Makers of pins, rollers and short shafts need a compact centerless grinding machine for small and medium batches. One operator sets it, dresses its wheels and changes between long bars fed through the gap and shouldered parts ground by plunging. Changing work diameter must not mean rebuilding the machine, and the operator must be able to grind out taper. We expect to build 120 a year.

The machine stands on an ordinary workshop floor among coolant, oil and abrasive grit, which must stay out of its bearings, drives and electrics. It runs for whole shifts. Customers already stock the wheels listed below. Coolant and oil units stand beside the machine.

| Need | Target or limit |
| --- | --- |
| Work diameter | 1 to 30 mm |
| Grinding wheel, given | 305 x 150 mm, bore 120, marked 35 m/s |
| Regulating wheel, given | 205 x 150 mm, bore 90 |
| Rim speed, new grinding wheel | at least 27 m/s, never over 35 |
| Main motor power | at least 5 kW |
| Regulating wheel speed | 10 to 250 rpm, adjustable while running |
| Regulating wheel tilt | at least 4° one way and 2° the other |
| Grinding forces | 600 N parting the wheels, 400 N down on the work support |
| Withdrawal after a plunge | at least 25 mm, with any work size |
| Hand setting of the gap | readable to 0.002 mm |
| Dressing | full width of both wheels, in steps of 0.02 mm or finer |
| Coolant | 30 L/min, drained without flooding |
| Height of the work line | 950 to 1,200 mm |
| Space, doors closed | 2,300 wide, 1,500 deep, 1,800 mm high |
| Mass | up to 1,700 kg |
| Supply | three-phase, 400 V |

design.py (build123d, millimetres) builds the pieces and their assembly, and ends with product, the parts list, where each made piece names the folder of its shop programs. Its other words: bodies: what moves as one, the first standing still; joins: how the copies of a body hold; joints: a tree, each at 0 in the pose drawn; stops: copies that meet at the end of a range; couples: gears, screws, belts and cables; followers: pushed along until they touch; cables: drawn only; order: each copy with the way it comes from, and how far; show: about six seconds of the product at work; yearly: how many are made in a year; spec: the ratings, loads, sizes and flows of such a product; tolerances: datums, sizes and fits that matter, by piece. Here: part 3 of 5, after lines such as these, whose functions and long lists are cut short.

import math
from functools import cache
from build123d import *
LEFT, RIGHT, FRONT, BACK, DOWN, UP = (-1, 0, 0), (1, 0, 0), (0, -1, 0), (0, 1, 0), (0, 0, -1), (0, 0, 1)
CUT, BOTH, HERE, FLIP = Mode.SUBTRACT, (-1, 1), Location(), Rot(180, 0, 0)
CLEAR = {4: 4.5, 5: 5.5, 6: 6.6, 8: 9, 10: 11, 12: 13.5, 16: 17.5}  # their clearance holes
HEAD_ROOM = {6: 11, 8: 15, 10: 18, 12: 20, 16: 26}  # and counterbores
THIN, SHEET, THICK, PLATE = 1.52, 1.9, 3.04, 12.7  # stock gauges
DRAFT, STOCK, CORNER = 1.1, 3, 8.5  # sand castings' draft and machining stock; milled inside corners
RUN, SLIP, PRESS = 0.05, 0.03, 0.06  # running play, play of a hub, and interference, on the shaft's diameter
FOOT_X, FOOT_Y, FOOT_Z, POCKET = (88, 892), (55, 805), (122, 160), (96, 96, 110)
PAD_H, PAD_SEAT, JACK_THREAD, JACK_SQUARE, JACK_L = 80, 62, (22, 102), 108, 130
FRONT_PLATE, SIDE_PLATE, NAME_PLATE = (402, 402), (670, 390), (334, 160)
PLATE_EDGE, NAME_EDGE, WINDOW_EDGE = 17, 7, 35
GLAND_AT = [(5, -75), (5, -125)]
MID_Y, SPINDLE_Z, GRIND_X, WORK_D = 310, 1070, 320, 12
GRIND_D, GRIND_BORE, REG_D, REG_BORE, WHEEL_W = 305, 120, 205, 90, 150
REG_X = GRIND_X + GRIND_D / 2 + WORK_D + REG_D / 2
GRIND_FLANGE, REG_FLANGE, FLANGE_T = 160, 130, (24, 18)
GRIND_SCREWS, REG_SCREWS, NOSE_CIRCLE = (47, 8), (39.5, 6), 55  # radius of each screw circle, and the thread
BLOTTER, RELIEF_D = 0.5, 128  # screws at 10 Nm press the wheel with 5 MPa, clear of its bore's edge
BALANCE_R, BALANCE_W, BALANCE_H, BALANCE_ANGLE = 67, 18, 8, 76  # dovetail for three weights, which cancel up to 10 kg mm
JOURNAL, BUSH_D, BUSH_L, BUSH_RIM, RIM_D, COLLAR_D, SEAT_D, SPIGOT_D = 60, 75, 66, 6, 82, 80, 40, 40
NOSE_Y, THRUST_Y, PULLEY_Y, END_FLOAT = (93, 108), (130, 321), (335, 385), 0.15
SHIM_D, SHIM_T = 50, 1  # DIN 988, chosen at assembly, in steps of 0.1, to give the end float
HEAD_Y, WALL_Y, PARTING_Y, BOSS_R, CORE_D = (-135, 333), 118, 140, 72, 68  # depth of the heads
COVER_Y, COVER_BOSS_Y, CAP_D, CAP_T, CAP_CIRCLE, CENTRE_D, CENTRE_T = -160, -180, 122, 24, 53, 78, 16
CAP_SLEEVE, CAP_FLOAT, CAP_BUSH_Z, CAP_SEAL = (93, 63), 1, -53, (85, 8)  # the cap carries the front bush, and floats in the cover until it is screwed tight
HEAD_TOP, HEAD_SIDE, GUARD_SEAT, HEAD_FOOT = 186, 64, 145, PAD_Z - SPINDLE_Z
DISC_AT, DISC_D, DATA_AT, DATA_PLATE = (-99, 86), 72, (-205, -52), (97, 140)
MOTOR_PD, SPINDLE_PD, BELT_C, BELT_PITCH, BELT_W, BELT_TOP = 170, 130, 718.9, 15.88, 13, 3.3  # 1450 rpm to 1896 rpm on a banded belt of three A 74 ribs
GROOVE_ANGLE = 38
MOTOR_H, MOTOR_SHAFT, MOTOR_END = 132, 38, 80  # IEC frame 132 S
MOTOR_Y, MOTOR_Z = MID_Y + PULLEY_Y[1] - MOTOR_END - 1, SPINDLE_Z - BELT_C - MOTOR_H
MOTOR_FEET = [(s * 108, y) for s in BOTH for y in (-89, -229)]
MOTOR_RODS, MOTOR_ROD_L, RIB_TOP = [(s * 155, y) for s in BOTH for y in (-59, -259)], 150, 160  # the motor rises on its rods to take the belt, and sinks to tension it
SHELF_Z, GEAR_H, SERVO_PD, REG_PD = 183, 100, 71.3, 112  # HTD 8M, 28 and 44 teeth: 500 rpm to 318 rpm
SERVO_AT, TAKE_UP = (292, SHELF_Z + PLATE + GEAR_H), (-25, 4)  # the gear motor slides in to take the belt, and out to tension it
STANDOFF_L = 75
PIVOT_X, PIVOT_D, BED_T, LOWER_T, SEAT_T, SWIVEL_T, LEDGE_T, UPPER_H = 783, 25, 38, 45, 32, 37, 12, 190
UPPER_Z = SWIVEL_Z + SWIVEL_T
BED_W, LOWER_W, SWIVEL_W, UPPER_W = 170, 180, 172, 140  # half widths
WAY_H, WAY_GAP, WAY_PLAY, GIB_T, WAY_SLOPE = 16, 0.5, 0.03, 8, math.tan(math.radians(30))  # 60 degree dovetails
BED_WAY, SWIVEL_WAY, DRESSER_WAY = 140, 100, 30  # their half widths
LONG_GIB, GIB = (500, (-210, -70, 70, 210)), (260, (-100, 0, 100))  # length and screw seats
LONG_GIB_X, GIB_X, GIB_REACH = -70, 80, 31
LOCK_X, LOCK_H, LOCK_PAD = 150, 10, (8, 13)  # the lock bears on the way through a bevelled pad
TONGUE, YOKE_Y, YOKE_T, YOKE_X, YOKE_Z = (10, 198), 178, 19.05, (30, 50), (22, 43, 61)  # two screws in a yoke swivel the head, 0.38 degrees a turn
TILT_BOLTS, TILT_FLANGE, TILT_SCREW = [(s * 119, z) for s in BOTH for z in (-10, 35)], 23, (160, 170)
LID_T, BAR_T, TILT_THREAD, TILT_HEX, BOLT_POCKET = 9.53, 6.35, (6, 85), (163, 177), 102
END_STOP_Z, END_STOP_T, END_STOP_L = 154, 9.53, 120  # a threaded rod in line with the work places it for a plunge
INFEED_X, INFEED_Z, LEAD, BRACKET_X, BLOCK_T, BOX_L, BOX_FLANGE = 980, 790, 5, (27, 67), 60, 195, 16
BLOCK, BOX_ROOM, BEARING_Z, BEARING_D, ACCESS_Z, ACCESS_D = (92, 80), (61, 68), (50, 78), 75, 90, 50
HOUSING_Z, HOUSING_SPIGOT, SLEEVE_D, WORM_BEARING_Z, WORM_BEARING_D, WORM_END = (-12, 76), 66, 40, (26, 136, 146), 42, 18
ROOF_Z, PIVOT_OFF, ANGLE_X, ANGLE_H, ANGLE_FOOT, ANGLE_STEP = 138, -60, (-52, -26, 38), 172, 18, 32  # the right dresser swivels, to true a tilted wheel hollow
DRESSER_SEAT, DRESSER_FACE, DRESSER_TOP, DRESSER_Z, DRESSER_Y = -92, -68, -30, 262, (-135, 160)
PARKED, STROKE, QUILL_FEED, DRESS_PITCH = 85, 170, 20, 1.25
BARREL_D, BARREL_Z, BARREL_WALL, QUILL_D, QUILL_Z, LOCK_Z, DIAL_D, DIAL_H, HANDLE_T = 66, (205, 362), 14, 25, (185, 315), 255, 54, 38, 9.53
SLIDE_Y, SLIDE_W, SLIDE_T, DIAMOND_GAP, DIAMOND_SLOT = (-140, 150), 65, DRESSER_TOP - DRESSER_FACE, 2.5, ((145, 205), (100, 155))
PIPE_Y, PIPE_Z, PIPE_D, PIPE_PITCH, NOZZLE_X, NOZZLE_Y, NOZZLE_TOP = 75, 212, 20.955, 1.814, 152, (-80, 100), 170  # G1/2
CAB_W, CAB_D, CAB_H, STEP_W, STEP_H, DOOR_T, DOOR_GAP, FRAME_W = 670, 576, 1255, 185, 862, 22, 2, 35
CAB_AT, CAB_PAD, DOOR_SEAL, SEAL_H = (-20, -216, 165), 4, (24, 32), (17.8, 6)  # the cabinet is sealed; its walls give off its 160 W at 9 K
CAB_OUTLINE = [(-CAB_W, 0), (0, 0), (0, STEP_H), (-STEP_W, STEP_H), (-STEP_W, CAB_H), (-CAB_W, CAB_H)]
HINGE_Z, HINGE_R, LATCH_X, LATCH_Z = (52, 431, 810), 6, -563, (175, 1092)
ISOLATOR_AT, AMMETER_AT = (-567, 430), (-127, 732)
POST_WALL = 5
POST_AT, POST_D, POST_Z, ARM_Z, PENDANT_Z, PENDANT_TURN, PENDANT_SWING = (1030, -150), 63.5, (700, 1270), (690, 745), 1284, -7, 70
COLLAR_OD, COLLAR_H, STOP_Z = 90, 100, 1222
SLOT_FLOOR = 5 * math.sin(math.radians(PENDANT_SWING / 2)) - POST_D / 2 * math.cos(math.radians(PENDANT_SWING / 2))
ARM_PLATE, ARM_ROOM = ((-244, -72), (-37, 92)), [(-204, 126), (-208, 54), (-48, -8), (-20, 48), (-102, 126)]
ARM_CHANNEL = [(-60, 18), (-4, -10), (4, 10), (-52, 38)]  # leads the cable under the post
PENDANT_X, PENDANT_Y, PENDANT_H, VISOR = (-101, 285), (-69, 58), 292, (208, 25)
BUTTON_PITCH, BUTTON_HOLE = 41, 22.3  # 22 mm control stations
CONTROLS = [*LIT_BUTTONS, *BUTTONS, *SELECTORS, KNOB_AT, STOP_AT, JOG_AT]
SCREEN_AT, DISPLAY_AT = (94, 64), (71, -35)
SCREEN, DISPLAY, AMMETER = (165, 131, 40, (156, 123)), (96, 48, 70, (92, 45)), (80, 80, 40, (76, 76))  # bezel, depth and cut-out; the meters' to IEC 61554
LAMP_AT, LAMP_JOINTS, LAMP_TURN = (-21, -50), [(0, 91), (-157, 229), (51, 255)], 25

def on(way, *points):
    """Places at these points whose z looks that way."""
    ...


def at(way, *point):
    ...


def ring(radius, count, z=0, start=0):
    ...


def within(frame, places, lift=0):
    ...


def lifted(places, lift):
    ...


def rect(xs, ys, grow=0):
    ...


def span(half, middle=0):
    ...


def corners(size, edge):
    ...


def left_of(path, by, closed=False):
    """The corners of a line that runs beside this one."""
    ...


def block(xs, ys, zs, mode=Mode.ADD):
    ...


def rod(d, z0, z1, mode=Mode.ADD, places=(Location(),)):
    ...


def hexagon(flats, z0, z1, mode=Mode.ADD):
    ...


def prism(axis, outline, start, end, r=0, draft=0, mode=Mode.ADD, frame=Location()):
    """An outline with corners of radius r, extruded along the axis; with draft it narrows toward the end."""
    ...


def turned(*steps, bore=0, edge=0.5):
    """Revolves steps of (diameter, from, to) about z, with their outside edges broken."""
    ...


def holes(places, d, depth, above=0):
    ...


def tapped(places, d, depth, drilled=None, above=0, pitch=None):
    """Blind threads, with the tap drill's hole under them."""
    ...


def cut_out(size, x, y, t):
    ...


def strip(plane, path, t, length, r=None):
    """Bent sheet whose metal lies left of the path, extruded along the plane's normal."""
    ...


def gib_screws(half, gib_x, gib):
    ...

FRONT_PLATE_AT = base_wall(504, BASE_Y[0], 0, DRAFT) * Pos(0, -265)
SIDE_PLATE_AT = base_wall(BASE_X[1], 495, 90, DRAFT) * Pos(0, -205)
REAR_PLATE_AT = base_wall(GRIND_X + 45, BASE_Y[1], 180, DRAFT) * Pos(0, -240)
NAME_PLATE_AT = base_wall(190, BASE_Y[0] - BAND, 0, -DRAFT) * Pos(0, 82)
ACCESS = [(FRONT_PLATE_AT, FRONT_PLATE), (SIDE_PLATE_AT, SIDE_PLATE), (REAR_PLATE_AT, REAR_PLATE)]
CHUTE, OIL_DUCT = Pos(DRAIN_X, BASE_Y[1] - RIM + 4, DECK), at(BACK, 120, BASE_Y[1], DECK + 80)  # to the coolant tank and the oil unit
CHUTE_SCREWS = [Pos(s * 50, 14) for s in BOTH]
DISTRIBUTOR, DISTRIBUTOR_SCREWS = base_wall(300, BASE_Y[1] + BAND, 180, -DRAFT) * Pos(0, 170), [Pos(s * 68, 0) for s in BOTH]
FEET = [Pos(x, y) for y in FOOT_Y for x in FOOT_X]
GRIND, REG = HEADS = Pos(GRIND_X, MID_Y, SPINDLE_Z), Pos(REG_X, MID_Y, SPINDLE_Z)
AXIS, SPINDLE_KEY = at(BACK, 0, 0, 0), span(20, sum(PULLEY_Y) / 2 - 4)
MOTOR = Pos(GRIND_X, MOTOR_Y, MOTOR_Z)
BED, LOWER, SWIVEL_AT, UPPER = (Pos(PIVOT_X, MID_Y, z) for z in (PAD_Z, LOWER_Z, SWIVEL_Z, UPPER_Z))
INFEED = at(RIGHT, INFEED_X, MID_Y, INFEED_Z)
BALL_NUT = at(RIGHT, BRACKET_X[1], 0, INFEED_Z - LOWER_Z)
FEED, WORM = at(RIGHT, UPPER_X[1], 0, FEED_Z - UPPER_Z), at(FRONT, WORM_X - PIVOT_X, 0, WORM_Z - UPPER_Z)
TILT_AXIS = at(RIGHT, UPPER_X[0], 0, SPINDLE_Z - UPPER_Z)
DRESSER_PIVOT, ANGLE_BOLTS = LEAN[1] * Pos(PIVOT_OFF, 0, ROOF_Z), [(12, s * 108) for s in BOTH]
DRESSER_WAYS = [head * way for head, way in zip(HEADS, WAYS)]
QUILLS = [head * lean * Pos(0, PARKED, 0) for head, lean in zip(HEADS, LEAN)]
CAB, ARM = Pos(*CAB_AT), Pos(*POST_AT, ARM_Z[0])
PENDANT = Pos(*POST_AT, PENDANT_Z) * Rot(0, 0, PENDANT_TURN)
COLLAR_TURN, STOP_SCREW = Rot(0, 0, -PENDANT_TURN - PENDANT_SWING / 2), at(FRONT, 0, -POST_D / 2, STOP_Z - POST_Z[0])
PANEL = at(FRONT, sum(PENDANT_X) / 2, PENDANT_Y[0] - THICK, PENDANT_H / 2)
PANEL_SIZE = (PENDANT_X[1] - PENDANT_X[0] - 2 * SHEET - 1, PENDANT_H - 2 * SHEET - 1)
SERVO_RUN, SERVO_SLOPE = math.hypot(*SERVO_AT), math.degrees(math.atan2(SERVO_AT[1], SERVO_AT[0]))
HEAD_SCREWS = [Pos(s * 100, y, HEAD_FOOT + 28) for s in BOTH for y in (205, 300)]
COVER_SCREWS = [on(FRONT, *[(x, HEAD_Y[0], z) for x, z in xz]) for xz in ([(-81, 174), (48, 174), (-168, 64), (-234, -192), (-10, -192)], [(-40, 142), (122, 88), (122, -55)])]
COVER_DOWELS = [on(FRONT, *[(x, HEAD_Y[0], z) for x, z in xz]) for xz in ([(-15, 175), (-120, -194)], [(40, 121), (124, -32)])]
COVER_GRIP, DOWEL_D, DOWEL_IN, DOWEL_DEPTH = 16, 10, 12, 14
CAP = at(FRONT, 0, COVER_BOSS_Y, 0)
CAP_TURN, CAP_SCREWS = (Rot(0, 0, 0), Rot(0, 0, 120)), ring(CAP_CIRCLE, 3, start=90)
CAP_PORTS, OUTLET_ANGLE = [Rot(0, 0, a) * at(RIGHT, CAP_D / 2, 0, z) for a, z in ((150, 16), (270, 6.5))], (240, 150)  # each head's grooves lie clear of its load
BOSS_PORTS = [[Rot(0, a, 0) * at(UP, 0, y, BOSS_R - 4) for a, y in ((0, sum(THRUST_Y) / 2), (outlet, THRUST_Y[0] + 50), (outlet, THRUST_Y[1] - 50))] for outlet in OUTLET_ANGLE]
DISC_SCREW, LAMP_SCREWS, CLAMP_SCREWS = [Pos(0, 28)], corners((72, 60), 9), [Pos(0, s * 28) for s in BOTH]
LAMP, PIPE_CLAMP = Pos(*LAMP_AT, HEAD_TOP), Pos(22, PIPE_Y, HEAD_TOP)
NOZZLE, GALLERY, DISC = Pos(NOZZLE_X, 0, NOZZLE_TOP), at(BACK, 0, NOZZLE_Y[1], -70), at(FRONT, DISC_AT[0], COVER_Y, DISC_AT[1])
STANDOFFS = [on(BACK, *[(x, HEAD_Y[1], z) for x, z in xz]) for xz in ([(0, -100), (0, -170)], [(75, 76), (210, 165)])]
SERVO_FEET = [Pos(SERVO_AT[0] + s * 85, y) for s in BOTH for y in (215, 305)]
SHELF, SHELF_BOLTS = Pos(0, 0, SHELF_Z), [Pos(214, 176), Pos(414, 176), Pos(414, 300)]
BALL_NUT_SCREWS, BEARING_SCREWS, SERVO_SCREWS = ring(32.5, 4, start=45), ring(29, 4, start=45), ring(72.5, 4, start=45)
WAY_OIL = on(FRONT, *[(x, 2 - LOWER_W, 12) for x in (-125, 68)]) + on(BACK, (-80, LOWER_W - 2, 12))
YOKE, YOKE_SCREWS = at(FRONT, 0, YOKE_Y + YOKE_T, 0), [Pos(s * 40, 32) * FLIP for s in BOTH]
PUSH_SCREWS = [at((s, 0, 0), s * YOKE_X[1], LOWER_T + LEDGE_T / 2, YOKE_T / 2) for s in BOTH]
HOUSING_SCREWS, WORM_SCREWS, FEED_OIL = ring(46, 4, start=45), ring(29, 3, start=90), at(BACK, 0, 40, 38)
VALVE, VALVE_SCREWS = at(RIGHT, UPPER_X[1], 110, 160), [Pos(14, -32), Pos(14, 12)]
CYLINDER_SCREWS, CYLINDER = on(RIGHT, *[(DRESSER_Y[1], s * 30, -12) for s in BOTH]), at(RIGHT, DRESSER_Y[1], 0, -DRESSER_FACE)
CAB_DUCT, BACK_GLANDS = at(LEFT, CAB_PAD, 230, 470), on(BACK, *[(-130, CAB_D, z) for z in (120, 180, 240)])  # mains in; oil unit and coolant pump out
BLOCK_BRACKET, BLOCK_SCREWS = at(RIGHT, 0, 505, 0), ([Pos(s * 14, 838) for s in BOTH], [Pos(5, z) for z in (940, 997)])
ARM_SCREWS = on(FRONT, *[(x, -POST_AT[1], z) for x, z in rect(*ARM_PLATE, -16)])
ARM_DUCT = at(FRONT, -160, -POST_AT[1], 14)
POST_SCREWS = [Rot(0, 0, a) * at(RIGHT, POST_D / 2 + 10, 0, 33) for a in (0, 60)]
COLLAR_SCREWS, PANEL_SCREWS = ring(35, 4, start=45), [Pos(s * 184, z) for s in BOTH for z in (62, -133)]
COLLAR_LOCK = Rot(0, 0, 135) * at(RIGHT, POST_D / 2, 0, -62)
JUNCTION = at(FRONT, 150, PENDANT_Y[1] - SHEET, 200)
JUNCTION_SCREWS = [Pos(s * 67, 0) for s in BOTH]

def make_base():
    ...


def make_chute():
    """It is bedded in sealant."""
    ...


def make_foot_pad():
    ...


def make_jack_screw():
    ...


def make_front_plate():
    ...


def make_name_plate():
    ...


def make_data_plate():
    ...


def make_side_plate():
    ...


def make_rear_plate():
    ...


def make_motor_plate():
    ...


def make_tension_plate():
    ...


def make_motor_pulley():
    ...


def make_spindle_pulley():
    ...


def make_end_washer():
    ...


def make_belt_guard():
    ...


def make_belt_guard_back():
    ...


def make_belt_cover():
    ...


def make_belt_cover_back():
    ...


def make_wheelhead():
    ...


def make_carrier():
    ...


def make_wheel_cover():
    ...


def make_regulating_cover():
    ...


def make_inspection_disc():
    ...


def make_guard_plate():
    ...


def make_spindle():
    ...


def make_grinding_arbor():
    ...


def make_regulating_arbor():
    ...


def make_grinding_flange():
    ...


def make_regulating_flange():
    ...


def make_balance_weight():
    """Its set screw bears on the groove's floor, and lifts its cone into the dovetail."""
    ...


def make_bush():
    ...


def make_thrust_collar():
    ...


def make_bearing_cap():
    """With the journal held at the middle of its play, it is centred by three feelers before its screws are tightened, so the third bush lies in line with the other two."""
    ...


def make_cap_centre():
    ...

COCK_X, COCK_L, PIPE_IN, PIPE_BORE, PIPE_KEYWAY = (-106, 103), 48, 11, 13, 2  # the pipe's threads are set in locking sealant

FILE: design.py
# ---------------------------------------------------------------- pendant

@cache
def pendant_arm_casting():
    high, face = ARM_Z[1] - ARM_Z[0], -POST_AT[1]
    plan = [(-218, face - 8), (-222, 45), (-8, -38), (28, 26), (-98, face - 8)]
    with BuildPart() as arm:
        prism("Z", plan, 0, high, 6, DRAFT)
        with BuildSketch():
            Circle(42)
        extrude(amount=high, taper=DRAFT)
        for z in ARM_PLATE[1]:
            prism("Z", rect(ARM_PLATE[0], (face - 16, face + 5)), 0, z, 4, DRAFT)
        prism("Z", ARM_ROOM, 0, high - 12, 8, 2, CUT)
        prism("Z", ARM_CHANNEL, 0, 14, 4, 2, CUT)
    return arm.part


def make_pendant_arm():
    with BuildPart() as arm:
        add(pendant_arm_casting())
        block(span(300), (-POST_AT[1], 200), span(200), CUT)
        rod(POST_D + 0.3, POST_Z[0] - ARM_Z[0], 60, CUT)
        rod(40, 0, 60, CUT)
        holes(POST_SCREWS, 8, 12, above=2)
        rod(CLEAR[10], 0, 18, CUT, ARM_SCREWS)
        rod(HEAD_ROOM[10], 11, 18, CUT, ARM_SCREWS)
        rod(20, 0, 30, CUT, [ARM_DUCT])
    return arm.part


def make_post():
    with BuildPart() as post:
        rod(POST_D, 0, POST_Z[1] - POST_Z[0])
        rod(POST_D - 2 * POST_WALL, 0, POST_Z[1] - POST_Z[0], CUT)
        holes([STOP_SCREW], 6, 8)
    return post.part

def make_collar():
    with BuildPart() as collar:
        turned((COLLAR_OD, -COLLAR_H, 0), bore=45, edge=1)
        rod(POST_D + 0.3, -COLLAR_H, POST_Z[1] - PENDANT_Z, CUT)
        tapped(COLLAR_SCREWS, 6, 11)
        holes([COLLAR_LOCK], 10, 2, above=(COLLAR_OD - POST_D) / 2)
        block(span(50), (-50, SLOT_FLOOR), span(5.75, STOP_Z - PENDANT_Z), CUT)  # the stop screw's head runs here
    return collar.part


def make_pendant_hood():
    (left, right), (front, back), (visor_z, visor) = PENDANT_X, PENDANT_Y, VISOR
    lip = front - 2 * THICK
    with BuildPart() as hood:
        strip(Plane.XZ.offset(-back), [(right, 0), (right, PENDANT_H), (left, PENDANT_H), (left, 0)], SHEET, back - lip + visor)
        prism("X", [(lip, 0), (lip, visor_z), (lip - visor, PENDANT_H - 10), (lip - visor, 0)], left, right, mode=CUT)
    return hood.part


def make_pendant_floor():
    (left, right), (front, back) = PENDANT_X, PENDANT_Y
    with BuildPart() as floor:
        strip(Plane.YZ.offset(left + SHEET), [(front - 2 * THICK, 0), (back, 0), (back, PENDANT_H - 2 * SHEET)], SHEET, right - left - 2 * SHEET)
        rod(45, 0, SHEET, CUT)
        rod(CLEAR[6], 0, SHEET, CUT, within(COLLAR_TURN, COLLAR_SCREWS))
        holes(within(JUNCTION, JUNCTION_SCREWS), 4, SHEET)
    return floor.part


def make_pendant_frame():
    with BuildPart() as frame:
        prism("Z", rect(span(PANEL_SIZE[0] / 2), span(PANEL_SIZE[1] / 2), 0.5), -THICK, 0, SHEET + 0.1)
        prism("Z", rect(span(177), span(134)), -THICK, 0, 4, mode=CUT)
        holes(PANEL_SCREWS, 5, THICK)
    return frame.part


def make_panel():
    with BuildPart() as panel:
        prism("Z", rect(span(PANEL_SIZE[0] / 2), span(PANEL_SIZE[1] / 2)), 0, THICK, 2)
        rod(BUTTON_HOLE, 0, THICK, CUT, [Pos(*p) for p in CONTROLS])
        rod(CLEAR[5], 0, THICK, CUT, PANEL_SCREWS)
        cut_out(SCREEN, *SCREEN_AT, THICK)
        cut_out(DISPLAY, *DISPLAY_AT, THICK)
    return panel.part


# ---------------------------------------------------------------- bought parts

STANDARD = {name: size for size, names in {
    "ISO7380 M4x8": "Name plate screw, Junction screw", "ISO7380 M5x8": "End plate screw, Mesh screw, Panel screw, Device screw, Earth screw", "ISO7380 M5x12": "Guide plate screw",
    "ISO7380 M6x10": "Guard screw, Way cover screw, Skirt screw, Collar screw, Valve bracket screw, Chute screw", "ISO7380 M6x12": "Shield screw, Disc screw",
    "ISO7380 M6x25": "Barrel stop screw", "ISO7380 M8x12": "Plate screw",
    "ISO4762 M5x16": "Worm bearing screw, Handle screw", "ISO4762 M5x20": "Housing screw", "ISO4762 M6x8": "Stop screw",
    "ISO4762 M6x20": "Top cover screw, Blade screw, Valve screw, Lamp screw, End stop screw", "ISO4762 M6x25": "Pipe clamp screw",
    "ISO4762 M6x30": "Regulating flange screw, Cap screw", "ISO4762 M6x40": "Bearing screw, Distributor screw",
    "ISO4762 M8x20": "Barrel screw", "ISO4762 M8x25": "Spindle screw, Ball nut screw, Servo screw, Cylinder screw", "ISO4762 M8x30": "Cover screw, Feed nut screw, Yoke screw",
    "ISO4762 M8x40": "Grinding flange screw", "ISO4762 M8x45": "Dresser base screw", "ISO4762 M10x20": "Handwheel screw", "ISO4762 M10x25": "Arm screw, Gear motor screw",
    "ISO4762 M10x35": "Bracket screw, Swivel screw, Rest screw, Stop bar screw", "ISO4762 M10x90": "Box screw",
    "ISO4762 M12x30": "End screw", "ISO4762 M12x60": "Bed screw", "ISO4762 M16x50": "Head screw",
    "ISO4017 M8x60": "Push screw", "ISO4017 M10x30": "Motor bolt", "ISO4017 M10x70": "Dead stop screw", "ISO4017 M12x35": "Tension bolt", "ISO4017 M12x40": "Tilt bolt, Dresser bolt",
    "ISO4017 M12x55": "Cabinet bolt", "ISO7089 M6": "Blade washer, Earth washer", "ISO7089 M12": "Tension washer, Dresser washer, Tilt washer",
    "ISO4026 M6x10": "Pipe guide screw, Oil plug", "ISO4026 M6x20": "Dial screw, Guide screw, Weight screw", "ISO4026 M8x10": "Post screw", "ISO4026 M8x50": "Gib screw", "ISO4026 M20x10": "Gallery plug",
    f"ROD M16x{MOTOR_ROD_L}": "Motor rod", f"ROD M6x{END_STOP_L}": "End stop rod", "ISO4032 M6": "Earth nut, End stop nut", "ISO4032 M8": "Gib nut", "ISO4032 M10": "Dead stop nut", "ISO4032 M16": "Motor nut", "ISO2338 10x24": "Dowel"}.items() for name in names.split(", ")}
CAP_HEAD, KEY_FLATS = {5: 8.5, 6: 10, 8: 13, 10: 16, 12: 18, 16: 24}, {4: 2.5, 5: 3, 6: 4, 8: 5, 10: 8, 12: 10, 16: 12}
BUTTON_HEAD, HEX_HEAD, NUT = {4: 7.6, 5: 9.5, 6: 10.5, 8: 14}, {8: (13, 5.3), 10: (16, 6.4), 12: (18, 7.5)}, {6: (10, 5.2), 8: (13, 6.8), 10: (16, 8.4), 16: (24, 14.8)}
WASHER = {6: (6.4, 12, 1.6), 12: (13, 24, 2.5)}
MOTOR_FOOT, SERVO_FLANGE, GEAR_FOOT, BALL_FLANGE, LAMP_FOOT, EAR_T, LEVER_FOOT = 16, 12, 14, 12, 10, 2.5, 10
SERVO_PLUGS = on(FRONT, (0, -65, 74), (0, -52, 131))
BALL_THREAD, LOCK_NUT, COUPLING_Z, SERVO_SHAFT = (-240, BEARING_Z[0]), (BEARING_Z[1], 92), (133, 167, 195, 230), 22
CYLINDER_L, ROD_D, ROD_END = 243, 12, PARKED + BARREL_D / 2 - 2 - DRESSER_Y[1]
CYLINDER_PORTS = on(FRONT, (0, -25, 30), (0, -25, CYLINDER_L - 15))
NIB_L = [QUILL_Z[0] - d / 2 - DIAMOND_GAP for d in (GRIND_D, REG_D)]
LEVER_PORTS, SOLENOID_PORTS = on(LEFT, (-28, -22, 42), (-28, 4, 66)), on(LEFT, (-39, 955, -22), (-39, 987, -22))
LAMP_HEAD, LAMP_D, LAMP_L, KNUCKLE_D, SLEEVE_L = Pos(136, 0, 289) * Rot(0, -20, 0) * Rot(-LAMP_TURN, 0, 0), 102, 96, 56, 52
CONTROL_D, CAM_Z = 22, DOOR_T + DOOR_GAP + THICK
HINGE_AT, DOOR_SWING = (HINGE_R, -DOOR_GAP / 2), 120


@cache
def make_standard(size):
    kind, d, length = size.replace(" M", " ").replace("x", " ").split()[:3] + ["0"] * ("x" not in size)
    d, length = int(d), int(length)
    with BuildPart() as part:
        if kind == "ISO4032":
            hexagon(NUT[d][0], 0, NUT[d][1])
            rod(d, 0, NUT[d][1], CUT)
        elif kind == "ISO7089":
            rod(WASHER[d][1], 0, WASHER[d][2])
            rod(WASHER[d][0], 0, WASHER[d][2], CUT)
        else:
            rod(d, 0, length if kind == "ISO2338" else -length)
        if kind == "ISO4017":
            hexagon(HEX_HEAD[d][0], 0, HEX_HEAD[d][1])
        top = {"ISO4762": d, "ISO7380": 0.55 * d, "ISO4026": 0}.get(kind)
        if top:
            turned(((CAP_HEAD if top == d else BUTTON_HEAD)[d], 0, top), edge=0.1 * d)
        if top is not None:
            hexagon(KEY_FLATS[d] if top else d / 2, top - 0.4 * d, top, CUT)
    return part.part


def make_round(*steps, bore=0, edge=0.5):
    with BuildPart() as part:
        turned(*steps, bore=bore, edge=edge)
    return part.part


def make_hexagon(flats, high, *steps, bore=0):
    """A nut or a fitting: a hexagon on z = 0, with round ends."""
    with BuildPart() as part:
        hexagon(flats, 0, high)
        for step in steps:
            rod(*step)
        if bore:
            rod(bore, -100, 100, CUT)
    return part.part


def make_shim():
    with BuildPart() as shim:
        with BuildSketch():
            Circle(SHIM_D / 2)
            Circle(SEAT_D / 2 + 0.03, mode=CUT)  # the hole runs a little over the shaft
        extrude(amount=SHIM_T)
    return shim.part


def make_blotter():
    with BuildPart() as blotter:
        rod(GRIND_FLANGE + 6, 0, BLOTTER)
        rod(RELIEF_D, 0, BLOTTER, CUT)
    return blotter.part


def make_standoff():
    with BuildPart() as standoff:
        add(make_hexagon(10, STANDOFF_L, (6, -10, 0)))
        rod(6, STANDOFF_L - 12, STANDOFF_L, CUT)
    return standoff.part


def make_oil_elbow():
    with BuildPart() as elbow:
        add(make_hexagon(10, 6, (6, -5, 0), (11, 6, 19)))
        rod(9, 0, 20, places=[at(RIGHT, 0, 0, 13)])
        rod(3, -5, 13, CUT)
        rod(3, 0, 20, CUT, [at(RIGHT, 0, 0, 13)])
    return elbow.part


TEE_DROP = 38
METERING, SWITCH_PORT, SUPPLY_PORT = on(BACK, *[(x, 15, 15) for x in range(-60, 61, 20)]), *on(FRONT, (25, -15, 15), (-25, -15, 15))


def make_oil_tee():
    with BuildPart() as tee:
        add(make_hexagon(10, 6, (6, -5, 0), (11, 6, 19)))
        bores = [(-5, 13, HERE), (0, TEE_DROP, at(FRONT, 0, 0, 13)), (-20, 20, at(RIGHT, 0, -TEE_DROP, 13))]
        for d, mode, runs in ((9, Mode.ADD, bores[1:]), (3, CUT, bores)):
            for z0, z1, place in runs:
                rod(d, z0, z1, mode, [place])
    return tee.part


def make_distributor():
    with BuildPart() as distributor:
        prism("Z", rect(span(78), span(15)), 0, 30, 2)
        rod(12, 0, 20, places=[*METERING, SUPPLY_PORT])
        rod(CLEAR[6], 0, 30, CUT, DISTRIBUTOR_SCREWS)
        holes([SWITCH_PORT], 10, 10)
    return distributor.part


def make_diamond_pin():
    """Its relieved half bears only across the line to the round dowel, which is x."""
    with BuildPart() as pin:
        prism("Z", [(-3.5, 0), (0, -7), (3.5, 0), (0, 7)], 0, DOWEL_IN)
        rod(DOWEL_D, 0, DOWEL_IN, Mode.INTERSECT)
        rod(DOWEL_D + 0.02, -DOWEL_IN, 0)  # p6
    return pin.part


def make_key(d, width, high, depth, zs):
    with BuildPart() as key:
        with BuildSketch(Plane.YZ.offset(d / 2 - depth)):
            with Locations((0, sum(zs) / 2)):
                SlotOverall(zs[1] - zs[0], width, rotation=90)
        extrude(amount=high)
    return key.part


def make_seal(d, outer, width):
    r, rim = d / 2, outer / 2
    with BuildPart() as seal:
        with BuildSketch(Plane.XZ):
            Polygon((r + 2, 0), (rim, 0), (rim, width), (rim - 3, width), (rim - 3, 3), (r + 3, 3), (r + 3, width - 1), (r, width - 2), align=None)
        revolve(axis=Axis.Z)
    return seal.part


def make_knob(d, hub, stud, length, lobes=7):
    with BuildPart() as knob:
        turned((stud, -length, 0), (hub, 0, 0.25 * d), (d, 0.25 * d, 0.55 * d), edge=1)
        rod(0.3 * d, 0, d, CUT, ring(0.58 * d, lobes))
    return knob.part


def make_lever(stud=0):
    with BuildPart() as lever:
        turned((10, -stud, 0), (17, 0, 6), (24, 6, 26), edge=1)
        rod(11, 0, 90, places=[Pos(0, 0, 16) * Rot(0, 80, 0)])
        with Locations(Pos(0, 0, 16) * Rot(0, 80, 0) * Pos(0, 0, 92)):
            Sphere(14)
    return lever.part


def make_hand_lever(stud, length):
    """Pulled outward, its handle turns free of the stud."""
    with BuildPart() as lever:
        turned((stud, -length, 0), (14, 0, 6), (19, 6, 30), edge=1)
        prism("Y", [(0, 16), (78, 36), (78, 45), (0, 29)], -6, 6, 3)
    return lever.part


def make_belt(d1, d2, centres, section):
    """The section's corners are given as height over the pitch line and place across."""
    sin, r1, r2 = (d1 - d2) / 2 / centres, d1 / 2, d2 / 2
    cos = math.sqrt(1 - sin**2)
    a, b = (r1 * sin, r1 * cos), (centres + r2 * sin, r2 * cos)
    with BuildPart() as belt:
        with BuildLine() as pitch_line:
            Line(a, b)
            ThreePointArc(b, (centres + r2, 0), (b[0], -b[1]))
            Line((b[0], -b[1]), (a[0], -a[1]))
            ThreePointArc((a[0], -a[1]), (-r1, 0), a)
        with BuildSketch(Plane((*a, 0), x_dir=(sin, cos, 0), z_dir=(cos, -sin, 0))):
            Polygon(*section, align=None)
        sweep(path=pitch_line.wire())
    return belt.part


def make_v_belt():
    low, band = BELT_W / 2 - 8 * math.tan(math.radians(GROOVE_ANGLE / 2)), BELT_TOP + 0.5
    rib = [(band, -BELT_W / 2), (BELT_TOP, -BELT_W / 2), (BELT_TOP - 8, -low), (BELT_TOP - 8, low), (BELT_TOP, BELT_W / 2), (band, BELT_W / 2)]
    ribs = [(h, k * BELT_PITCH + z) for k in (-1, 0, 1) for h, z in rib]
    return make_belt(SPINDLE_PD, MOTOR_PD, BELT_C, [*ribs, (band + 2, ribs[-1][1]), (band + 2, ribs[0][1])])


def make_timing_pulley(d, bore, key):
    width = PULLEY_Y[1] - PULLEY_Y[0]
    with BuildPart() as pulley:
        turned((0.8 * d, 0, 7), (d + 8, 7, 9), (d, 9, width - 9), (d + 8, width - 9, width - 7), (0.8 * d, width - 7, width), bore=bore)
        block((0, bore / 2 + 3.3), span(key / 2), (0, width), CUT)
    return pulley.part


def make_motor():
    axis = Pos(0, 0, MOTOR_H) * AXIS
    with BuildPart() as motor:
        rod(240, -385, -15, places=[axis])
        rod(90, -15, -1, places=[axis])
        block(span(128), (-255, -63), (0, MOTOR_FOOT))
        block(span(60), (-170, -50), (MOTOR_H, MOTOR_H + 188))
        rod(12, 0, MOTOR_FOOT, CUT, [Pos(*p) for p in MOTOR_FEET])
        rod(45, -60, 0, CUT, [axis])
    return motor.part


def make_drive_shaft(d, length, key):
    with BuildPart() as shaft:
        turned((45, -60, 0), (d, 0, length))
        add(make_key(d, key, 8, 5, (5, length - 5)))
        rod(12, length - 26, length, CUT)
    return shaft.part


def make_servo():
    """A 130 mm flange with a 110 mm pilot."""
    with BuildPart() as servo:
        prism("Z", rect(span(65), span(65)), 0, SERVO_FLANGE, 8)
        for half in ((65, 42), (42, 65)):
            prism("Z", rect(span(half[0]), span(half[1])), SERVO_FLANGE, 112, 6)
        for side in BOTH:
            prism("X", rect(span(28), (26, 98)), side * 63, side * 65, 4, mode=CUT)
        turned((104, 112, 155), edge=4)
        rod(8, 116, 155, CUT, ring(53, 20)[:13])  # ribs of the encoder's cap
        rod(110, -6, 0)
        rod(34, -8, 10, places=SERVO_PLUGS)
        rod(CLEAR[8], 0, SERVO_FLANGE, CUT, SERVO_SCREWS)
        rod(SERVO_SHAFT, -6, 40, CUT)
    return servo.part

def make_gear_motor():
    """It stands on z = 0, and its shaft points to +y."""
    with BuildPart() as unit:
        block(span(100), (200, 320), (0, GEAR_FOOT))
        prism("Y", rect(span(68), (0, GEAR_H + 68)), 200, HEAD_Y[1] - 3, 10)
        add(at(FRONT, 0, 200, GEAR_H) * Rot(0, 0, 90) * make_servo())
        rod(CLEAR[10], 0, GEAR_FOOT, CUT, [Pos(p.position.X - SERVO_AT[0], p.position.Y) for p in SERVO_FEET])
        rod(45, PULLEY_Y[0] - 60, PULLEY_Y[0], CUT, [at(BACK, 0, 0, GEAR_H)])
    return unit.part


def make_ball_nut():
    with BuildPart() as nut:
        turned((50, -40, 0), (80, 0, BALL_FLANGE), bore=32)
        block(span(31), span(40), span(40), Mode.INTERSECT)
        rod(CLEAR[8], 0, BALL_FLANGE, CUT, BALL_NUT_SCREWS)
    return nut.part


def make_bearing_unit():
    with BuildPart() as unit:
        turned((BEARING_D, *BEARING_Z), bore=39)
        rod(CLEAR[6], *BEARING_Z, CUT, BEARING_SCREWS)
    return unit.part


def make_coupling():
    """It is clamped on the servo first; the screw's hub is clamped through the access hole."""
    with BuildPart() as coupling:
        turned((55, *COUPLING_Z[:2]), (40, *COUPLING_Z[1:3]), (55, *COUPLING_Z[2:]), bore=20)
        rod(SERVO_SHAFT, *COUPLING_Z[2:], CUT)
    return coupling.part


def make_cylinder():
    with BuildPart() as cylinder:
        turned((24, -2, PLATE), (50, PLATE, CYLINDER_L), edge=1)
        rod(14, -5, 8, places=CYLINDER_PORTS)
        rod(ROD_D, -2, CYLINDER_L - 20, CUT)
    return cylinder.part


def make_diamond(length):
    with BuildPart() as nib:
        turned((14, 8 - length, 0), (10, 0, 12))
        with Locations((0, 0, 4 - length)):
            Cone(0.5, 6.5, 8)
    return nib.part


def make_cock():
    """A G1/2 ball valve along z, with its stem toward +y."""
    end = COCK_L / 2
    with BuildPart() as cock:
        hexagon(25, -end, end)
        rod(12, 0, 19, places=[AXIS])
        rod(10, -end, end, CUT)
        rod(PIPE_D, 0, -PIPE_IN, CUT, [Pos(0, 0, end), at(DOWN, 0, 0, -end)])
    return cock.part


def make_cock_handle():
    with BuildPart() as handle:
        prism("Y", rect(span(5), span(18)), 23, 31, 4)
        rod(14, 19, 23, places=[AXIS])
    return handle.part


def make_pipe_elbow(reach, drop):
    """Male G1/2 ends, toward -z and -y."""
    with BuildPart() as elbow:
        Sphere(13)
        for place, length in ((at(DOWN, 0, 0, 0), reach), (at(FRONT, 0, 0, 0), drop)):
            rod(PIPE_D, 0, length + PIPE_IN, places=[place])
            rod(24, 14, length, places=[place])
        for place in (at(DOWN, 0, 0, 0), at(FRONT, 0, 0, 0)):
            rod(12, -4, 80, CUT, [place])
    return elbow.part


def make_lever_valve():
    with BuildPart() as valve:
        prism("Z", rect(span(28), (-45, 25)), 0, LEVER_FOOT, 3)
        block((-28, 5), (-35, 25), (0, 108))
        rod(20, 25, 52, places=[at(BACK, -12, 0, 75)])  # throttle for the traverse
        rod(CLEAR[6], 0, LEVER_FOOT, CUT, VALVE_SCREWS)
        holes(LEVER_PORTS, 6, 8)
        holes([Pos(-12, 4, 108)], 10, 20)
    return valve.part


def make_solenoid_valve():
    with BuildPart() as valve:
        prism("Z", rect((-39, 31), (923, 1014)), -55, 0, 3)
        holes(SOLENOID_PORTS, 6, 8)
        holes(BLOCK_SCREWS[1], 6, 12)
    return valve.part


def make_lamp_base():
    with BuildPart() as base:
        prism("Z", rect(span(36), span(30)), 0, LAMP_FOOT, 6)
        prism("Z", rect(span(21), span(28)), LAMP_FOOT, 42, 8, 6)
        rod(26, 42, LAMP_JOINTS[0][1] - 20)
        with Locations((0, 0, LAMP_JOINTS[0][1])):
            Sphere(KNUCKLE_D / 2, mode=CUT)
        rod(CLEAR[6], 0, LAMP_FOOT, CUT, LAMP_SCREWS)
    return base.part


def make_knuckle():
    with BuildPart() as knuckle:
        Sphere(KNUCKLE_D / 2)
        rod(34, -KNUCKLE_D, KNUCKLE_D, CUT)
    return knuckle.part


def make_lamp_sleeve():
    with BuildPart() as sleeve:
        rod(22, 20, SLEEVE_L)
        Sphere(KNUCKLE_D / 2, mode=CUT)
    return sleeve.part


def make_lamp_head():
    with BuildPart() as head:
        turned((LAMP_D, *span(LAMP_L / 2)), edge=3)
        rod(5, *span(LAMP_L / 2), CUT, ring(LAMP_D / 2 + 1, 10))
    return head.part


def make_lamp_lens():
    with BuildPart() as lens:
        turned((66, -LAMP_L / 2 - 9, -LAMP_L / 2))
        rod(17, -LAMP_L / 2 - 9, -LAMP_L / 2 - 6, CUT, ring(21, 6))  # a cup for each LED
    return lens.part


def make_lamp_grip():
    with BuildPart() as grip:
        prism("Y", [(0, 8), (22, 8), (22, 22), (32, 22), (38, -42), (28, -42), (22, -6), (0, -6)], -7, 7, 2, frame=Pos(LAMP_D / 2, 0, 5))
    return grip.part


def make_control(d, high, cap=0):
    """The front of a 22 mm control; cap: the room for its button."""
    with BuildPart() as control:
        turned((CONTROL_D, -16, 0), (d, 0, high), edge=1)
        if cap:
            rod(cap, 2, high, CUT)
    return control.part


def make_grip(d, z0, z1, width, high):
    """A round knob with a bar on it."""
    with BuildPart() as grip:
        turned((d, z0, z1), edge=1)
        prism("Z", rect(span(width / 2), span(d / 2 - 1)), z1, z1 + high, 0.3 * width)
    return grip.part


def make_jog_dial():
    with BuildPart() as dial:
        turned((72, 6, 14), (58, 14, 28), edge=2)
        rod(10, 28, 42, places=[Pos(0, -19)])
    return dial.part


def make_contact_block(size=(30, 40, 48)):
    with BuildPart() as contacts:
        prism("Z", rect(span(size[0] / 2), span(size[1] / 2)), -size[2], 0, 3)
        rod(CONTROL_D, -16, 0, CUT)
    return contacts.part

def make_meter(size, sheet):
    """A panel instrument with a sunk window, and two catches behind the panel."""
    w, h = [side / 2 - 0.3 for side in size[3]]
    with BuildPart() as meter:
        prism("Z", rect(span(size[0] / 2), span(size[1] / 2)), 0, 7, 2)
        block(span(w), span(h), (-size[2], 0))
        for s in BOTH:
            prism("Y", [(s * w, -sheet - 8), (s * (w + 0.8), -sheet), (s * w, -sheet)], -8, 8)
        add(make_window(size), mode=CUT)
    return meter.part


def make_window(size):
    edge = 21 if size == SCREEN else 5
    with BuildPart() as window:
        block(span(size[0] / 2 - edge), (edge * (3 if size == DISPLAY else 1) - size[1] / 2, size[1] / 2 - edge), (5, 7))
    return window.part


def make_ammeter_face():
    hub = Pos(0, -16)
    with BuildPart() as face:
        add(make_window(AMMETER))
        rod(16, 7, 10, places=[hub])
        prism("Z", rect((-32, 0), span(0.6)), 7, 7.6, frame=hub * Rot(0, 0, -40))  # the pointer
    return face.part


def make_seal_strip(start, high):
    """It runs round the frame, mitred at the corners; the door squeezes the foam by 1.7."""
    with BuildPart() as seal:
        for inset, mode in zip(DOOR_SEAL, (Mode.ADD, CUT)):
            prism("Y", left_of(CAB_OUTLINE, inset, closed=True), -start, -start - high, mode=mode)
    return seal.part


def make_isolator_plate():
    with BuildPart() as plate:
        prism("Z", rect(span(40), (-40, 68)), 0, 6, 3)
        turned((CONTROL_D, -16, 0), (78, 0, 22), edge=1)
    return plate.part


def make_latch():
    with BuildPart() as latch:
        prism("Z", rect(span(15), (-90, 35)), 0, 7, 4)
        rod(CONTROL_D, -16, 0)
        rod(12, -16, 7, CUT)
        rod(15, 7, 10, places=[Pos(0, -80)])  # the key frees the handle
        block(span(4), span(1, -80), (4, 10), CUT)
    return latch.part


def make_latch_handle():
    with BuildPart() as handle:
        prism("Z", rect(span(8), (-70, 24)), 7, 14, 5)
        turned((8, -CAM_Z - 8, -CAM_Z), (12, -CAM_Z, 7))
    return handle.part


def make_latch_cam():
    with BuildPart() as cam:
        prism("Z", rect((-85, 12), span(10)), -CAM_Z - 6, -CAM_Z, 6)
        rod(8, -CAM_Z - 6, -CAM_Z, CUT)
        for s in BOTH:
            prism("X", [(s * 2, 0), (s * 11, 0), (s * 11, -5)], -85, -20, mode=CUT, frame=Pos(0, 0, -CAM_Z))  # ramps that draw the door in
    return cam.part


def make_hinge_leaf(side):
    """The frame's leaf (1) carries the outer knuckles and the pin, the door's (-1) the middle one."""
    with BuildPart() as leaf:
        block((-HINGE_R, 3 - HINGE_R), (side * 1.5, side * 19), span(24))
        rod(2 * HINGE_R - 1, *span(24 if side > 0 else 10))
        if side > 0:
            rod(2 * HINGE_R, *span(10), CUT)
            prism("Z", rect((-HINGE_R, 2), (-12, 0)), 24, 28, frame=Rot(0, 0, DOOR_SWING))  # the stop
        else:
            rod(2 * HINGE_R, 10, 24, CUT, [HERE, FLIP])
        rod(5, *span(24), Mode.ADD if side > 0 else CUT)
    return leaf.part


def make_device(size, screw=5):
    w, h, deep = size[0] / 2, size[1] / 2, size[2]
    with BuildPart() as device:
        block(span(w), span(h), (0, deep))
        block(span(10), span(h + 14), (0, EAR_T))
        rod(CLEAR[screw], 0, EAR_T, CUT, [Pos(0, s * (h + 7)) for s in BOTH])
    return device.part


# ---------------------------------------------------------------- places of the small parts

def placed(piece, places):
    return [place * piece for place in places]


def fasteners(name, places, lift=0):
    return placed(make_standard(STANDARD[name]), lifted(places, lift))


def each(frames, places, lift=0):
    return [p for frame in frames for p in within(frame, places, lift)]


def paired(frames, groups, lift=0):
    return [p for frame, places in zip(frames, groups) for p in within(frame, places, lift)]


def toward(start, end):
    return Plane(start, z_dir=Vector(end) - Vector(start)).location


SPINDLES = [head * AXIS for head in HEADS]
MOTOR_AXIS, SERVO_AXIS = MOTOR * at(BACK, 0, 0, MOTOR_H), REG * at(BACK, SERVO_AT[0], PULLEY_Y[0], SERVO_AT[1])
PULLEYS = [MOTOR_AXIS * Pos(0, 0, MID_Y + PULLEY_Y[0] - MOTOR_Y), *lifted(SPINDLES, PULLEY_Y[0]), SERVO_AXIS]
WASHERS = lifted(PULLEYS, PULLEY_Y[1] - PULLEY_Y[0])
FLANGES, CAPS = [head * at(FRONT, 0, -WHEEL_W / 2 - t, 0) for head, t in zip(HEADS, (BLOTTER, 0))], [head * CAP * turn for head, turn in zip(HEADS, CAP_TURN)]
WEIGHTS = within(FLANGES[0], ring(BALANCE_R, 3, FLANGE_T[0], 90))
BUSHES = [p for spindle, cap, outlet in zip(SPINDLES, CAPS, OUTLET_ANGLE) for p in (*within(spindle * Rot(0, 0, outlet + 90), [Pos(0, 0, THRUST_Y[0]), Pos(0, 0, THRUST_Y[1]) * FLIP]),
                                                                                    cap * Pos(0, 0, CAP_BUSH_Z) * Rot(0, 0, 90))]  # each with its slot at an outlet
GUARDS = [head * at(FRONT, 0, HEAD_Y[1] + STANDOFF_L + 2 * THIN, 0) * Rot(0, 0, slope) for head, slope in zip(HEADS, (0, SERVO_SLOPE))]
GLANDS = [*within(SIDE_PLATE_AT, [Pos(*p) for p in GLAND_AT], THICK), *within(CAB, BACK_GLANDS)]
FITTINGS = [p for head, cap, ports in zip(HEADS, CAPS, BOSS_PORTS) for p in (*within(cap, CAP_PORTS), *within(head, ports))] + [UPPER * FEED * FEED_OIL]
LEVER_VALVE, SOLENOID = UPPER * VALVE, CAB * BLOCK_BRACKET
ELBOWS = [p * Rot(0, 0, turn) for p, turn in zip([LOWER * WAY_OIL[0], *within(LEVER_VALVE, LEVER_PORTS), *within(SOLENOID, SOLENOID_PORTS), LOWER * WAY_OIL[2]], (-25, 180, 180, 225, 225, 180))]
TEE = LOWER * WAY_OIL[1]
GIBS = [UPPER * Pos(GIB_X, SWIVEL_WAY), *each(DRESSER_WAYS, [Pos(0, DRESSER_WAY)])]
GIB_SCREWS = [*within(LOWER, gib_screws(BED_WAY, LONG_GIB_X, LONG_GIB)), *each(GIBS, gib_screws(0, 0, GIB))]
GIB_LOCK = GIB_SCREWS.pop(5)  # a lever takes the place of the upper slide's middle screw
GIB_WALLS = [LOWER_W - BED_WAY] * 4 + [UPPER_W + 2 - SWIVEL_WAY] * 2 + [SLIDE_W - DRESSER_WAY] * 6
SERVO, BALL_NUT_AT, FEED_AT, WORM_AT, TILT_AT = INFEED * Pos(0, 0, BLOCK_T + BOX_L), LOWER * BALL_NUT, UPPER * FEED, UPPER * WORM, UPPER * TILT_AXIS
TILT_SEATS = [TILT_AT * Pos(*p, TILT_FLANGE) for p in TILT_BOLTS]
TILT_SCREW_AT = Pos(REG_X + TILT_SCREW[0], MID_Y + TILT_SCREW[1], UPPER_Z + UPPER_H + LID_T)
FINE_WHEEL, CYLINDERS = WORM_AT * Pos(0, 0, WORM_BEARING_Z[2] + END_FLOAT), each(DRESSER_WAYS, [CYLINDER])
DIALS = [quill * Pos(0, 0, BARREL_Z[1] + RUN) * Rot(0, 0, turn) for quill, turn in zip(QUILLS, (-72, 0))]
LOCK_PAD_AT = LOWER * at(FRONT, LOCK_X, (WAY_H - LOCK_H) * WAY_SLOPE - BED_WAY, LOCK_H)
PUSHES = lifted(within(LOWER * YOKE, PUSH_SCREWS), TONGUE[0] - (STOCK + 2) * math.tan(math.radians(DRAFT)) + 60 - YOKE_X[1])
ANGLE_AT, TENSION_AT = REG * DRESSER_PIVOT, REG * SHELF
ANGLE_SEATS = [ANGLE_AT * Pos(*p, ANGLE_FOOT) for p in ANGLE_BOLTS]
PIPE = GRIND * at(RIGHT, 0, PIPE_Y, PIPE_Z)
COCKS, NOZZLE_REACH = [PIPE * Pos(0, 0, x) for x in COCK_X], (NOZZLE_X - COCK_X[1] - COCK_L / 2, PIPE_Z - NOZZLE_TOP)
INLET_REACH, INLET = (16, 20), COCKS[0] * Pos(0, 0, -COCK_L / 2 - 16) * Rot(0, 0, -90) * FLIP
LAMP_AT_HEAD = GRIND * LAMP
KNUCKLES = [LAMP_AT_HEAD * at(FRONT, x, 0, z) for x, z in LAMP_JOINTS]
LAMP_LINKS = [toward(a.position, b.position) for a, b in zip(KNUCKLES, [*KNUCKLES[1:], LAMP_AT_HEAD * LAMP_HEAD])]
LAMP_ARMS = [math.dist(a, b) for a, b in zip(LAMP_JOINTS, LAMP_JOINTS[1:])]
LAMP_SLEEVES = [LAMP_LINKS[0], LAMP_LINKS[0] * Pos(0, 0, LAMP_ARMS[0]) * FLIP, LAMP_LINKS[1], LAMP_LINKS[1] * Pos(0, 0, LAMP_ARMS[1]) * FLIP]
DOOR_FACE = CAB * at(FRONT, 0, -DOOR_T - DOOR_GAP, 0)

LATCHES, ISOLATOR, METER = within(DOOR_FACE, [Pos(LATCH_X, z) for z in LATCH_Z]), DOOR_FACE * Pos(*ISOLATOR_AT), DOOR_FACE * Pos(*AMMETER_AT)
DOOR_EARTH = DOOR_FACE * Pos(-90, 300, -SHEET) * FLIP
HINGES = within(CAB, [Pos(*HINGE_AT, z) for z in HINGE_Z])
POST, PANEL_FACE = Pos(*POST_AT, POST_Z[0]), PENDANT * PANEL * Pos(0, 0, THICK)
MESH_PHASE = 4.5


def on_panel(*points):
    return [PANEL_FACE * Pos(*p) for p in points]


if __name__ == "__main__":
    button, lit_button = make_round((23, 2, 11), edge=1), make_round((23, 2, 13), edge=2)
    assembly = Compound(children=[
        HERE * make_base(),  # Base-1
        *placed(make_foot_pad(), FEET),  # Foot pad
        *placed(make_jack_screw(), lifted(FEET, PAD_SEAT)),  # Jack screw
        FRONT_PLATE_AT * make_front_plate(),  # Front plate-1
        SIDE_PLATE_AT * make_side_plate(),  # Side plate-1
        REAR_PLATE_AT * make_rear_plate(),  # Rear plate-1
        *fasteners("Plate screw", [p for place, size in ACCESS for p in within(place, corners(size, PLATE_EDGE))], THICK),  # Plate screw
        NAME_PLATE_AT * make_name_plate(),  # Name plate-1
        *fasteners("Name plate screw", within(NAME_PLATE_AT, corners(NAME_PLATE, NAME_EDGE)), THICK),  # Name plate screw
        CHUTE * make_chute(),  # Chute-1
        *fasteners("Chute screw", within(CHUTE, CHUTE_SCREWS), THIN),  # Chute screw
        DISTRIBUTOR * make_distributor(),  # Oil distributor-1
        DISTRIBUTOR * SWITCH_PORT * make_hexagon(22, 10, (10, -8, 0), (22, 10, 55)),  # Pressure switch-1
        *fasteners("Distributor screw", within(DISTRIBUTOR, DISTRIBUTOR_SCREWS), 30),  # Distributor screw
        *placed(make_hexagon(27, 8, (25, -11, 0), (28, 8, 24), bore=18), GLANDS),  # Cable gland
        *placed(make_hexagon(30, 6, bore=25), [*lifted(GLANDS[:2], -THICK - 6), *lifted(GLANDS[2:], -SHEET - 6)]),  # Gland nut

        *fasteners("Motor rod", [Pos(GRIND_X + x, MOTOR_Y + y, FOOT_Z[0] + MOTOR_ROD_L) for x, y in MOTOR_RODS]),  # Motor rod
        *fasteners("Motor nut", [MOTOR * Pos(*p, z) for z in (-PLATE - NUT[16][1], 0) for p in MOTOR_RODS]),  # Motor nut
        MOTOR * make_motor_plate(),  # Motor plate-1
        MOTOR * make_motor(),  # Motor-1
        MOTOR_AXIS * make_drive_shaft(MOTOR_SHAFT, MOTOR_END, 10),  # Motor shaft-1
        *fasteners("Motor bolt", [MOTOR * Pos(*p) for p in MOTOR_FEET], MOTOR_FOOT),  # Motor bolt
        PULLEYS[0] * make_motor_pulley(),  # Motor pulley-1
        PULLEYS[1] * make_spindle_pulley(),  # Spindle pulley-1
        PULLEYS[2] * make_timing_pulley(REG_PD, SEAT_D, 12),  # Large timing pulley-1
        PULLEYS[3] * make_timing_pulley(SERVO_PD, 28, 8),  # Small timing pulley-1
        *placed(make_end_washer(), WASHERS),  # End washer
        *fasteners("End screw", WASHERS, 6),  # End screw
        SPINDLES[0] * Pos(0, 0, sum(PULLEY_Y) / 2) * Rot(0, 0, 90) * make_v_belt(),  # V-belt-1
        SPINDLES[1] * Pos(0, 0, sum(PULLEY_Y) / 2) * Rot(0, 0, -SERVO_SLOPE) * make_belt(REG_PD, SERVO_PD, SERVO_RUN, rect((0, 3), span(15))),  # Timing belt-1

        TENSION_AT * make_tension_plate(),  # Tension plate-1
        *fasteners("Tension washer", within(TENSION_AT, SHELF_BOLTS), PLATE),  # Tension washer
        *fasteners("Tension bolt", within(TENSION_AT, SHELF_BOLTS), PLATE + WASHER[12][2]),  # Tension bolt
        TENSION_AT * Pos(SERVO_AT[0], 0, PLATE) * make_gear_motor(),  # Gear motor-1
        SERVO_AXIS * make_drive_shaft(28, 49, 8),  # Gear motor shaft-1
        *fasteners("Gear motor screw", within(TENSION_AT, SERVO_FEET), PLATE + GEAR_FOOT),  # Gear motor screw
        GUARDS[0] * Pos(0, 0, STANDOFF_L + THIN) * make_belt_guard_back(),  # Belt guard back-1
        GUARDS[1] * Pos(0, 0, STANDOFF_L + THIN) * make_belt_cover_back(),  # Belt cover back-1
        *placed(make_standoff(), paired(HEADS, STANDOFFS, THIN)),  # Standoff
        GUARDS[0] * make_belt_guard(),  # Belt guard-1
        GUARDS[1] * make_belt_cover(),  # Belt cover-1
        *fasteners("Guard screw", paired(HEADS, STANDOFFS), STANDOFF_L + 2 * THIN),  # Guard screw

        GRIND * make_wheelhead(),  # Wheelhead-1
        REG * make_carrier(),  # Carrier-1
        *fasteners("Head screw", within(GRIND, HEAD_SCREWS)),  # Head screw
        *placed(make_bush(), BUSHES),  # Bush
        *placed(make_seal(COLLAR_D, COLLAR_D + 20, 10), each(SPINDLES, [Pos(0, 0, THRUST_Y[0] - 11), Pos(0, 0, THRUST_Y[1] + 11) * FLIP])),  # Spindle seal
        *placed(make_seal(JOURNAL, *CAP_SEAL), lifted(CAPS, 1 - CAP_SLEEVE[1])),  # Cover seal
        *placed(make_spindle(), SPINDLES),  # Spindle
        SPINDLES[0] * make_grinding_arbor(),  # Grinding arbor-1
        SPINDLES[1] * make_regulating_arbor(),  # Regulating arbor-1
        *fasteners("Spindle screw", each(SPINDLES, ring(NOSE_CIRCLE, 6, NOSE_Y[1]))),  # Spindle screw
        SPINDLES[0] * make_round((GRIND_D, *span(WHEEL_W / 2)), bore=GRIND_BORE),  # Grinding wheel-1
        *placed(make_blotter(), within(SPINDLES[0], [HERE, FLIP], WHEEL_W / 2)),  # Blotter
        SPINDLES[1] * make_round((REG_D, *span(WHEEL_W / 2)), bore=REG_BORE),  # Regulating wheel-1
        FLANGES[0] * make_grinding_flange(),  # Grinding flange-1
        FLANGES[1] * make_regulating_flange(),  # Regulating flange-1
        *fasteners("Grinding flange screw", within(FLANGES[0], ring(GRIND_SCREWS[0], 6)), FLANGE_T[0]),  # Grinding flange screw
        *fasteners("Regulating flange screw", within(FLANGES[1], ring(REG_SCREWS[0], 6)), FLANGE_T[1]),  # Regulating flange screw
        *placed(make_balance_weight(), WEIGHTS),  # Balance weight
        *fasteners("Weight screw", WEIGHTS, 20 - BALANCE_H),  # Weight screw
        *placed(make_shim(), lifted(SPINDLES, THRUST_Y[1] - SHIM_T)),  # Shim
        *placed(make_thrust_collar(), SPINDLES),  # Thrust collar
        *placed(make_key(SEAT_D, 12, 8, 5, SPINDLE_KEY), SPINDLES),  # Spindle key
        *fasteners("Dowel", [head * first for head, (first, _) in zip(HEADS, COVER_DOWELS)], -DOWEL_IN),  # Dowel
        *placed(make_diamond_pin(), [head * Plane(b.position, x_dir=a.position - b.position, z_dir=FRONT).location for head, (a, b) in zip(HEADS, COVER_DOWELS)]),  # Locating pin
        GRIND * make_wheel_cover(),  # Wheel cover-1
        REG * make_regulating_cover(),  # Regulating cover-1
        *fasteners("Cover screw", paired(HEADS, COVER_SCREWS), COVER_GRIP),  # Cover screw
        *placed(make_bearing_cap(), CAPS),  # Bearing cap
        *placed(make_cap_centre(), lifted(CAPS, CAP_T)),  # Cap centre
        *fasteners("Cap screw", each(CAPS, CAP_SCREWS), CAP_T - 6),  # Cap screw
        *placed(make_hexagon(10, 6, (6, -5, 0), (9, 6, 20), bore=3), FITTINGS),  # Oil fitting
        *placed(make_oil_elbow(), ELBOWS),  # Oil elbow
        TEE * make_oil_tee(),  # Oil tee-1
        GRIND * DISC * make_inspection_disc(),  # Inspection disc-1
        *fasteners("Disc screw", within(GRIND * DISC, DISC_SCREW), THICK),  # Disc screw
        GRIND * at(FRONT, DATA_AT[0], COVER_Y, DATA_AT[1]) * make_data_plate(),  # Data plate-1
        GRIND * at(RIGHT, HEAD_SIDE, 0, 0) * make_guard_plate(),  # Guard plate-1
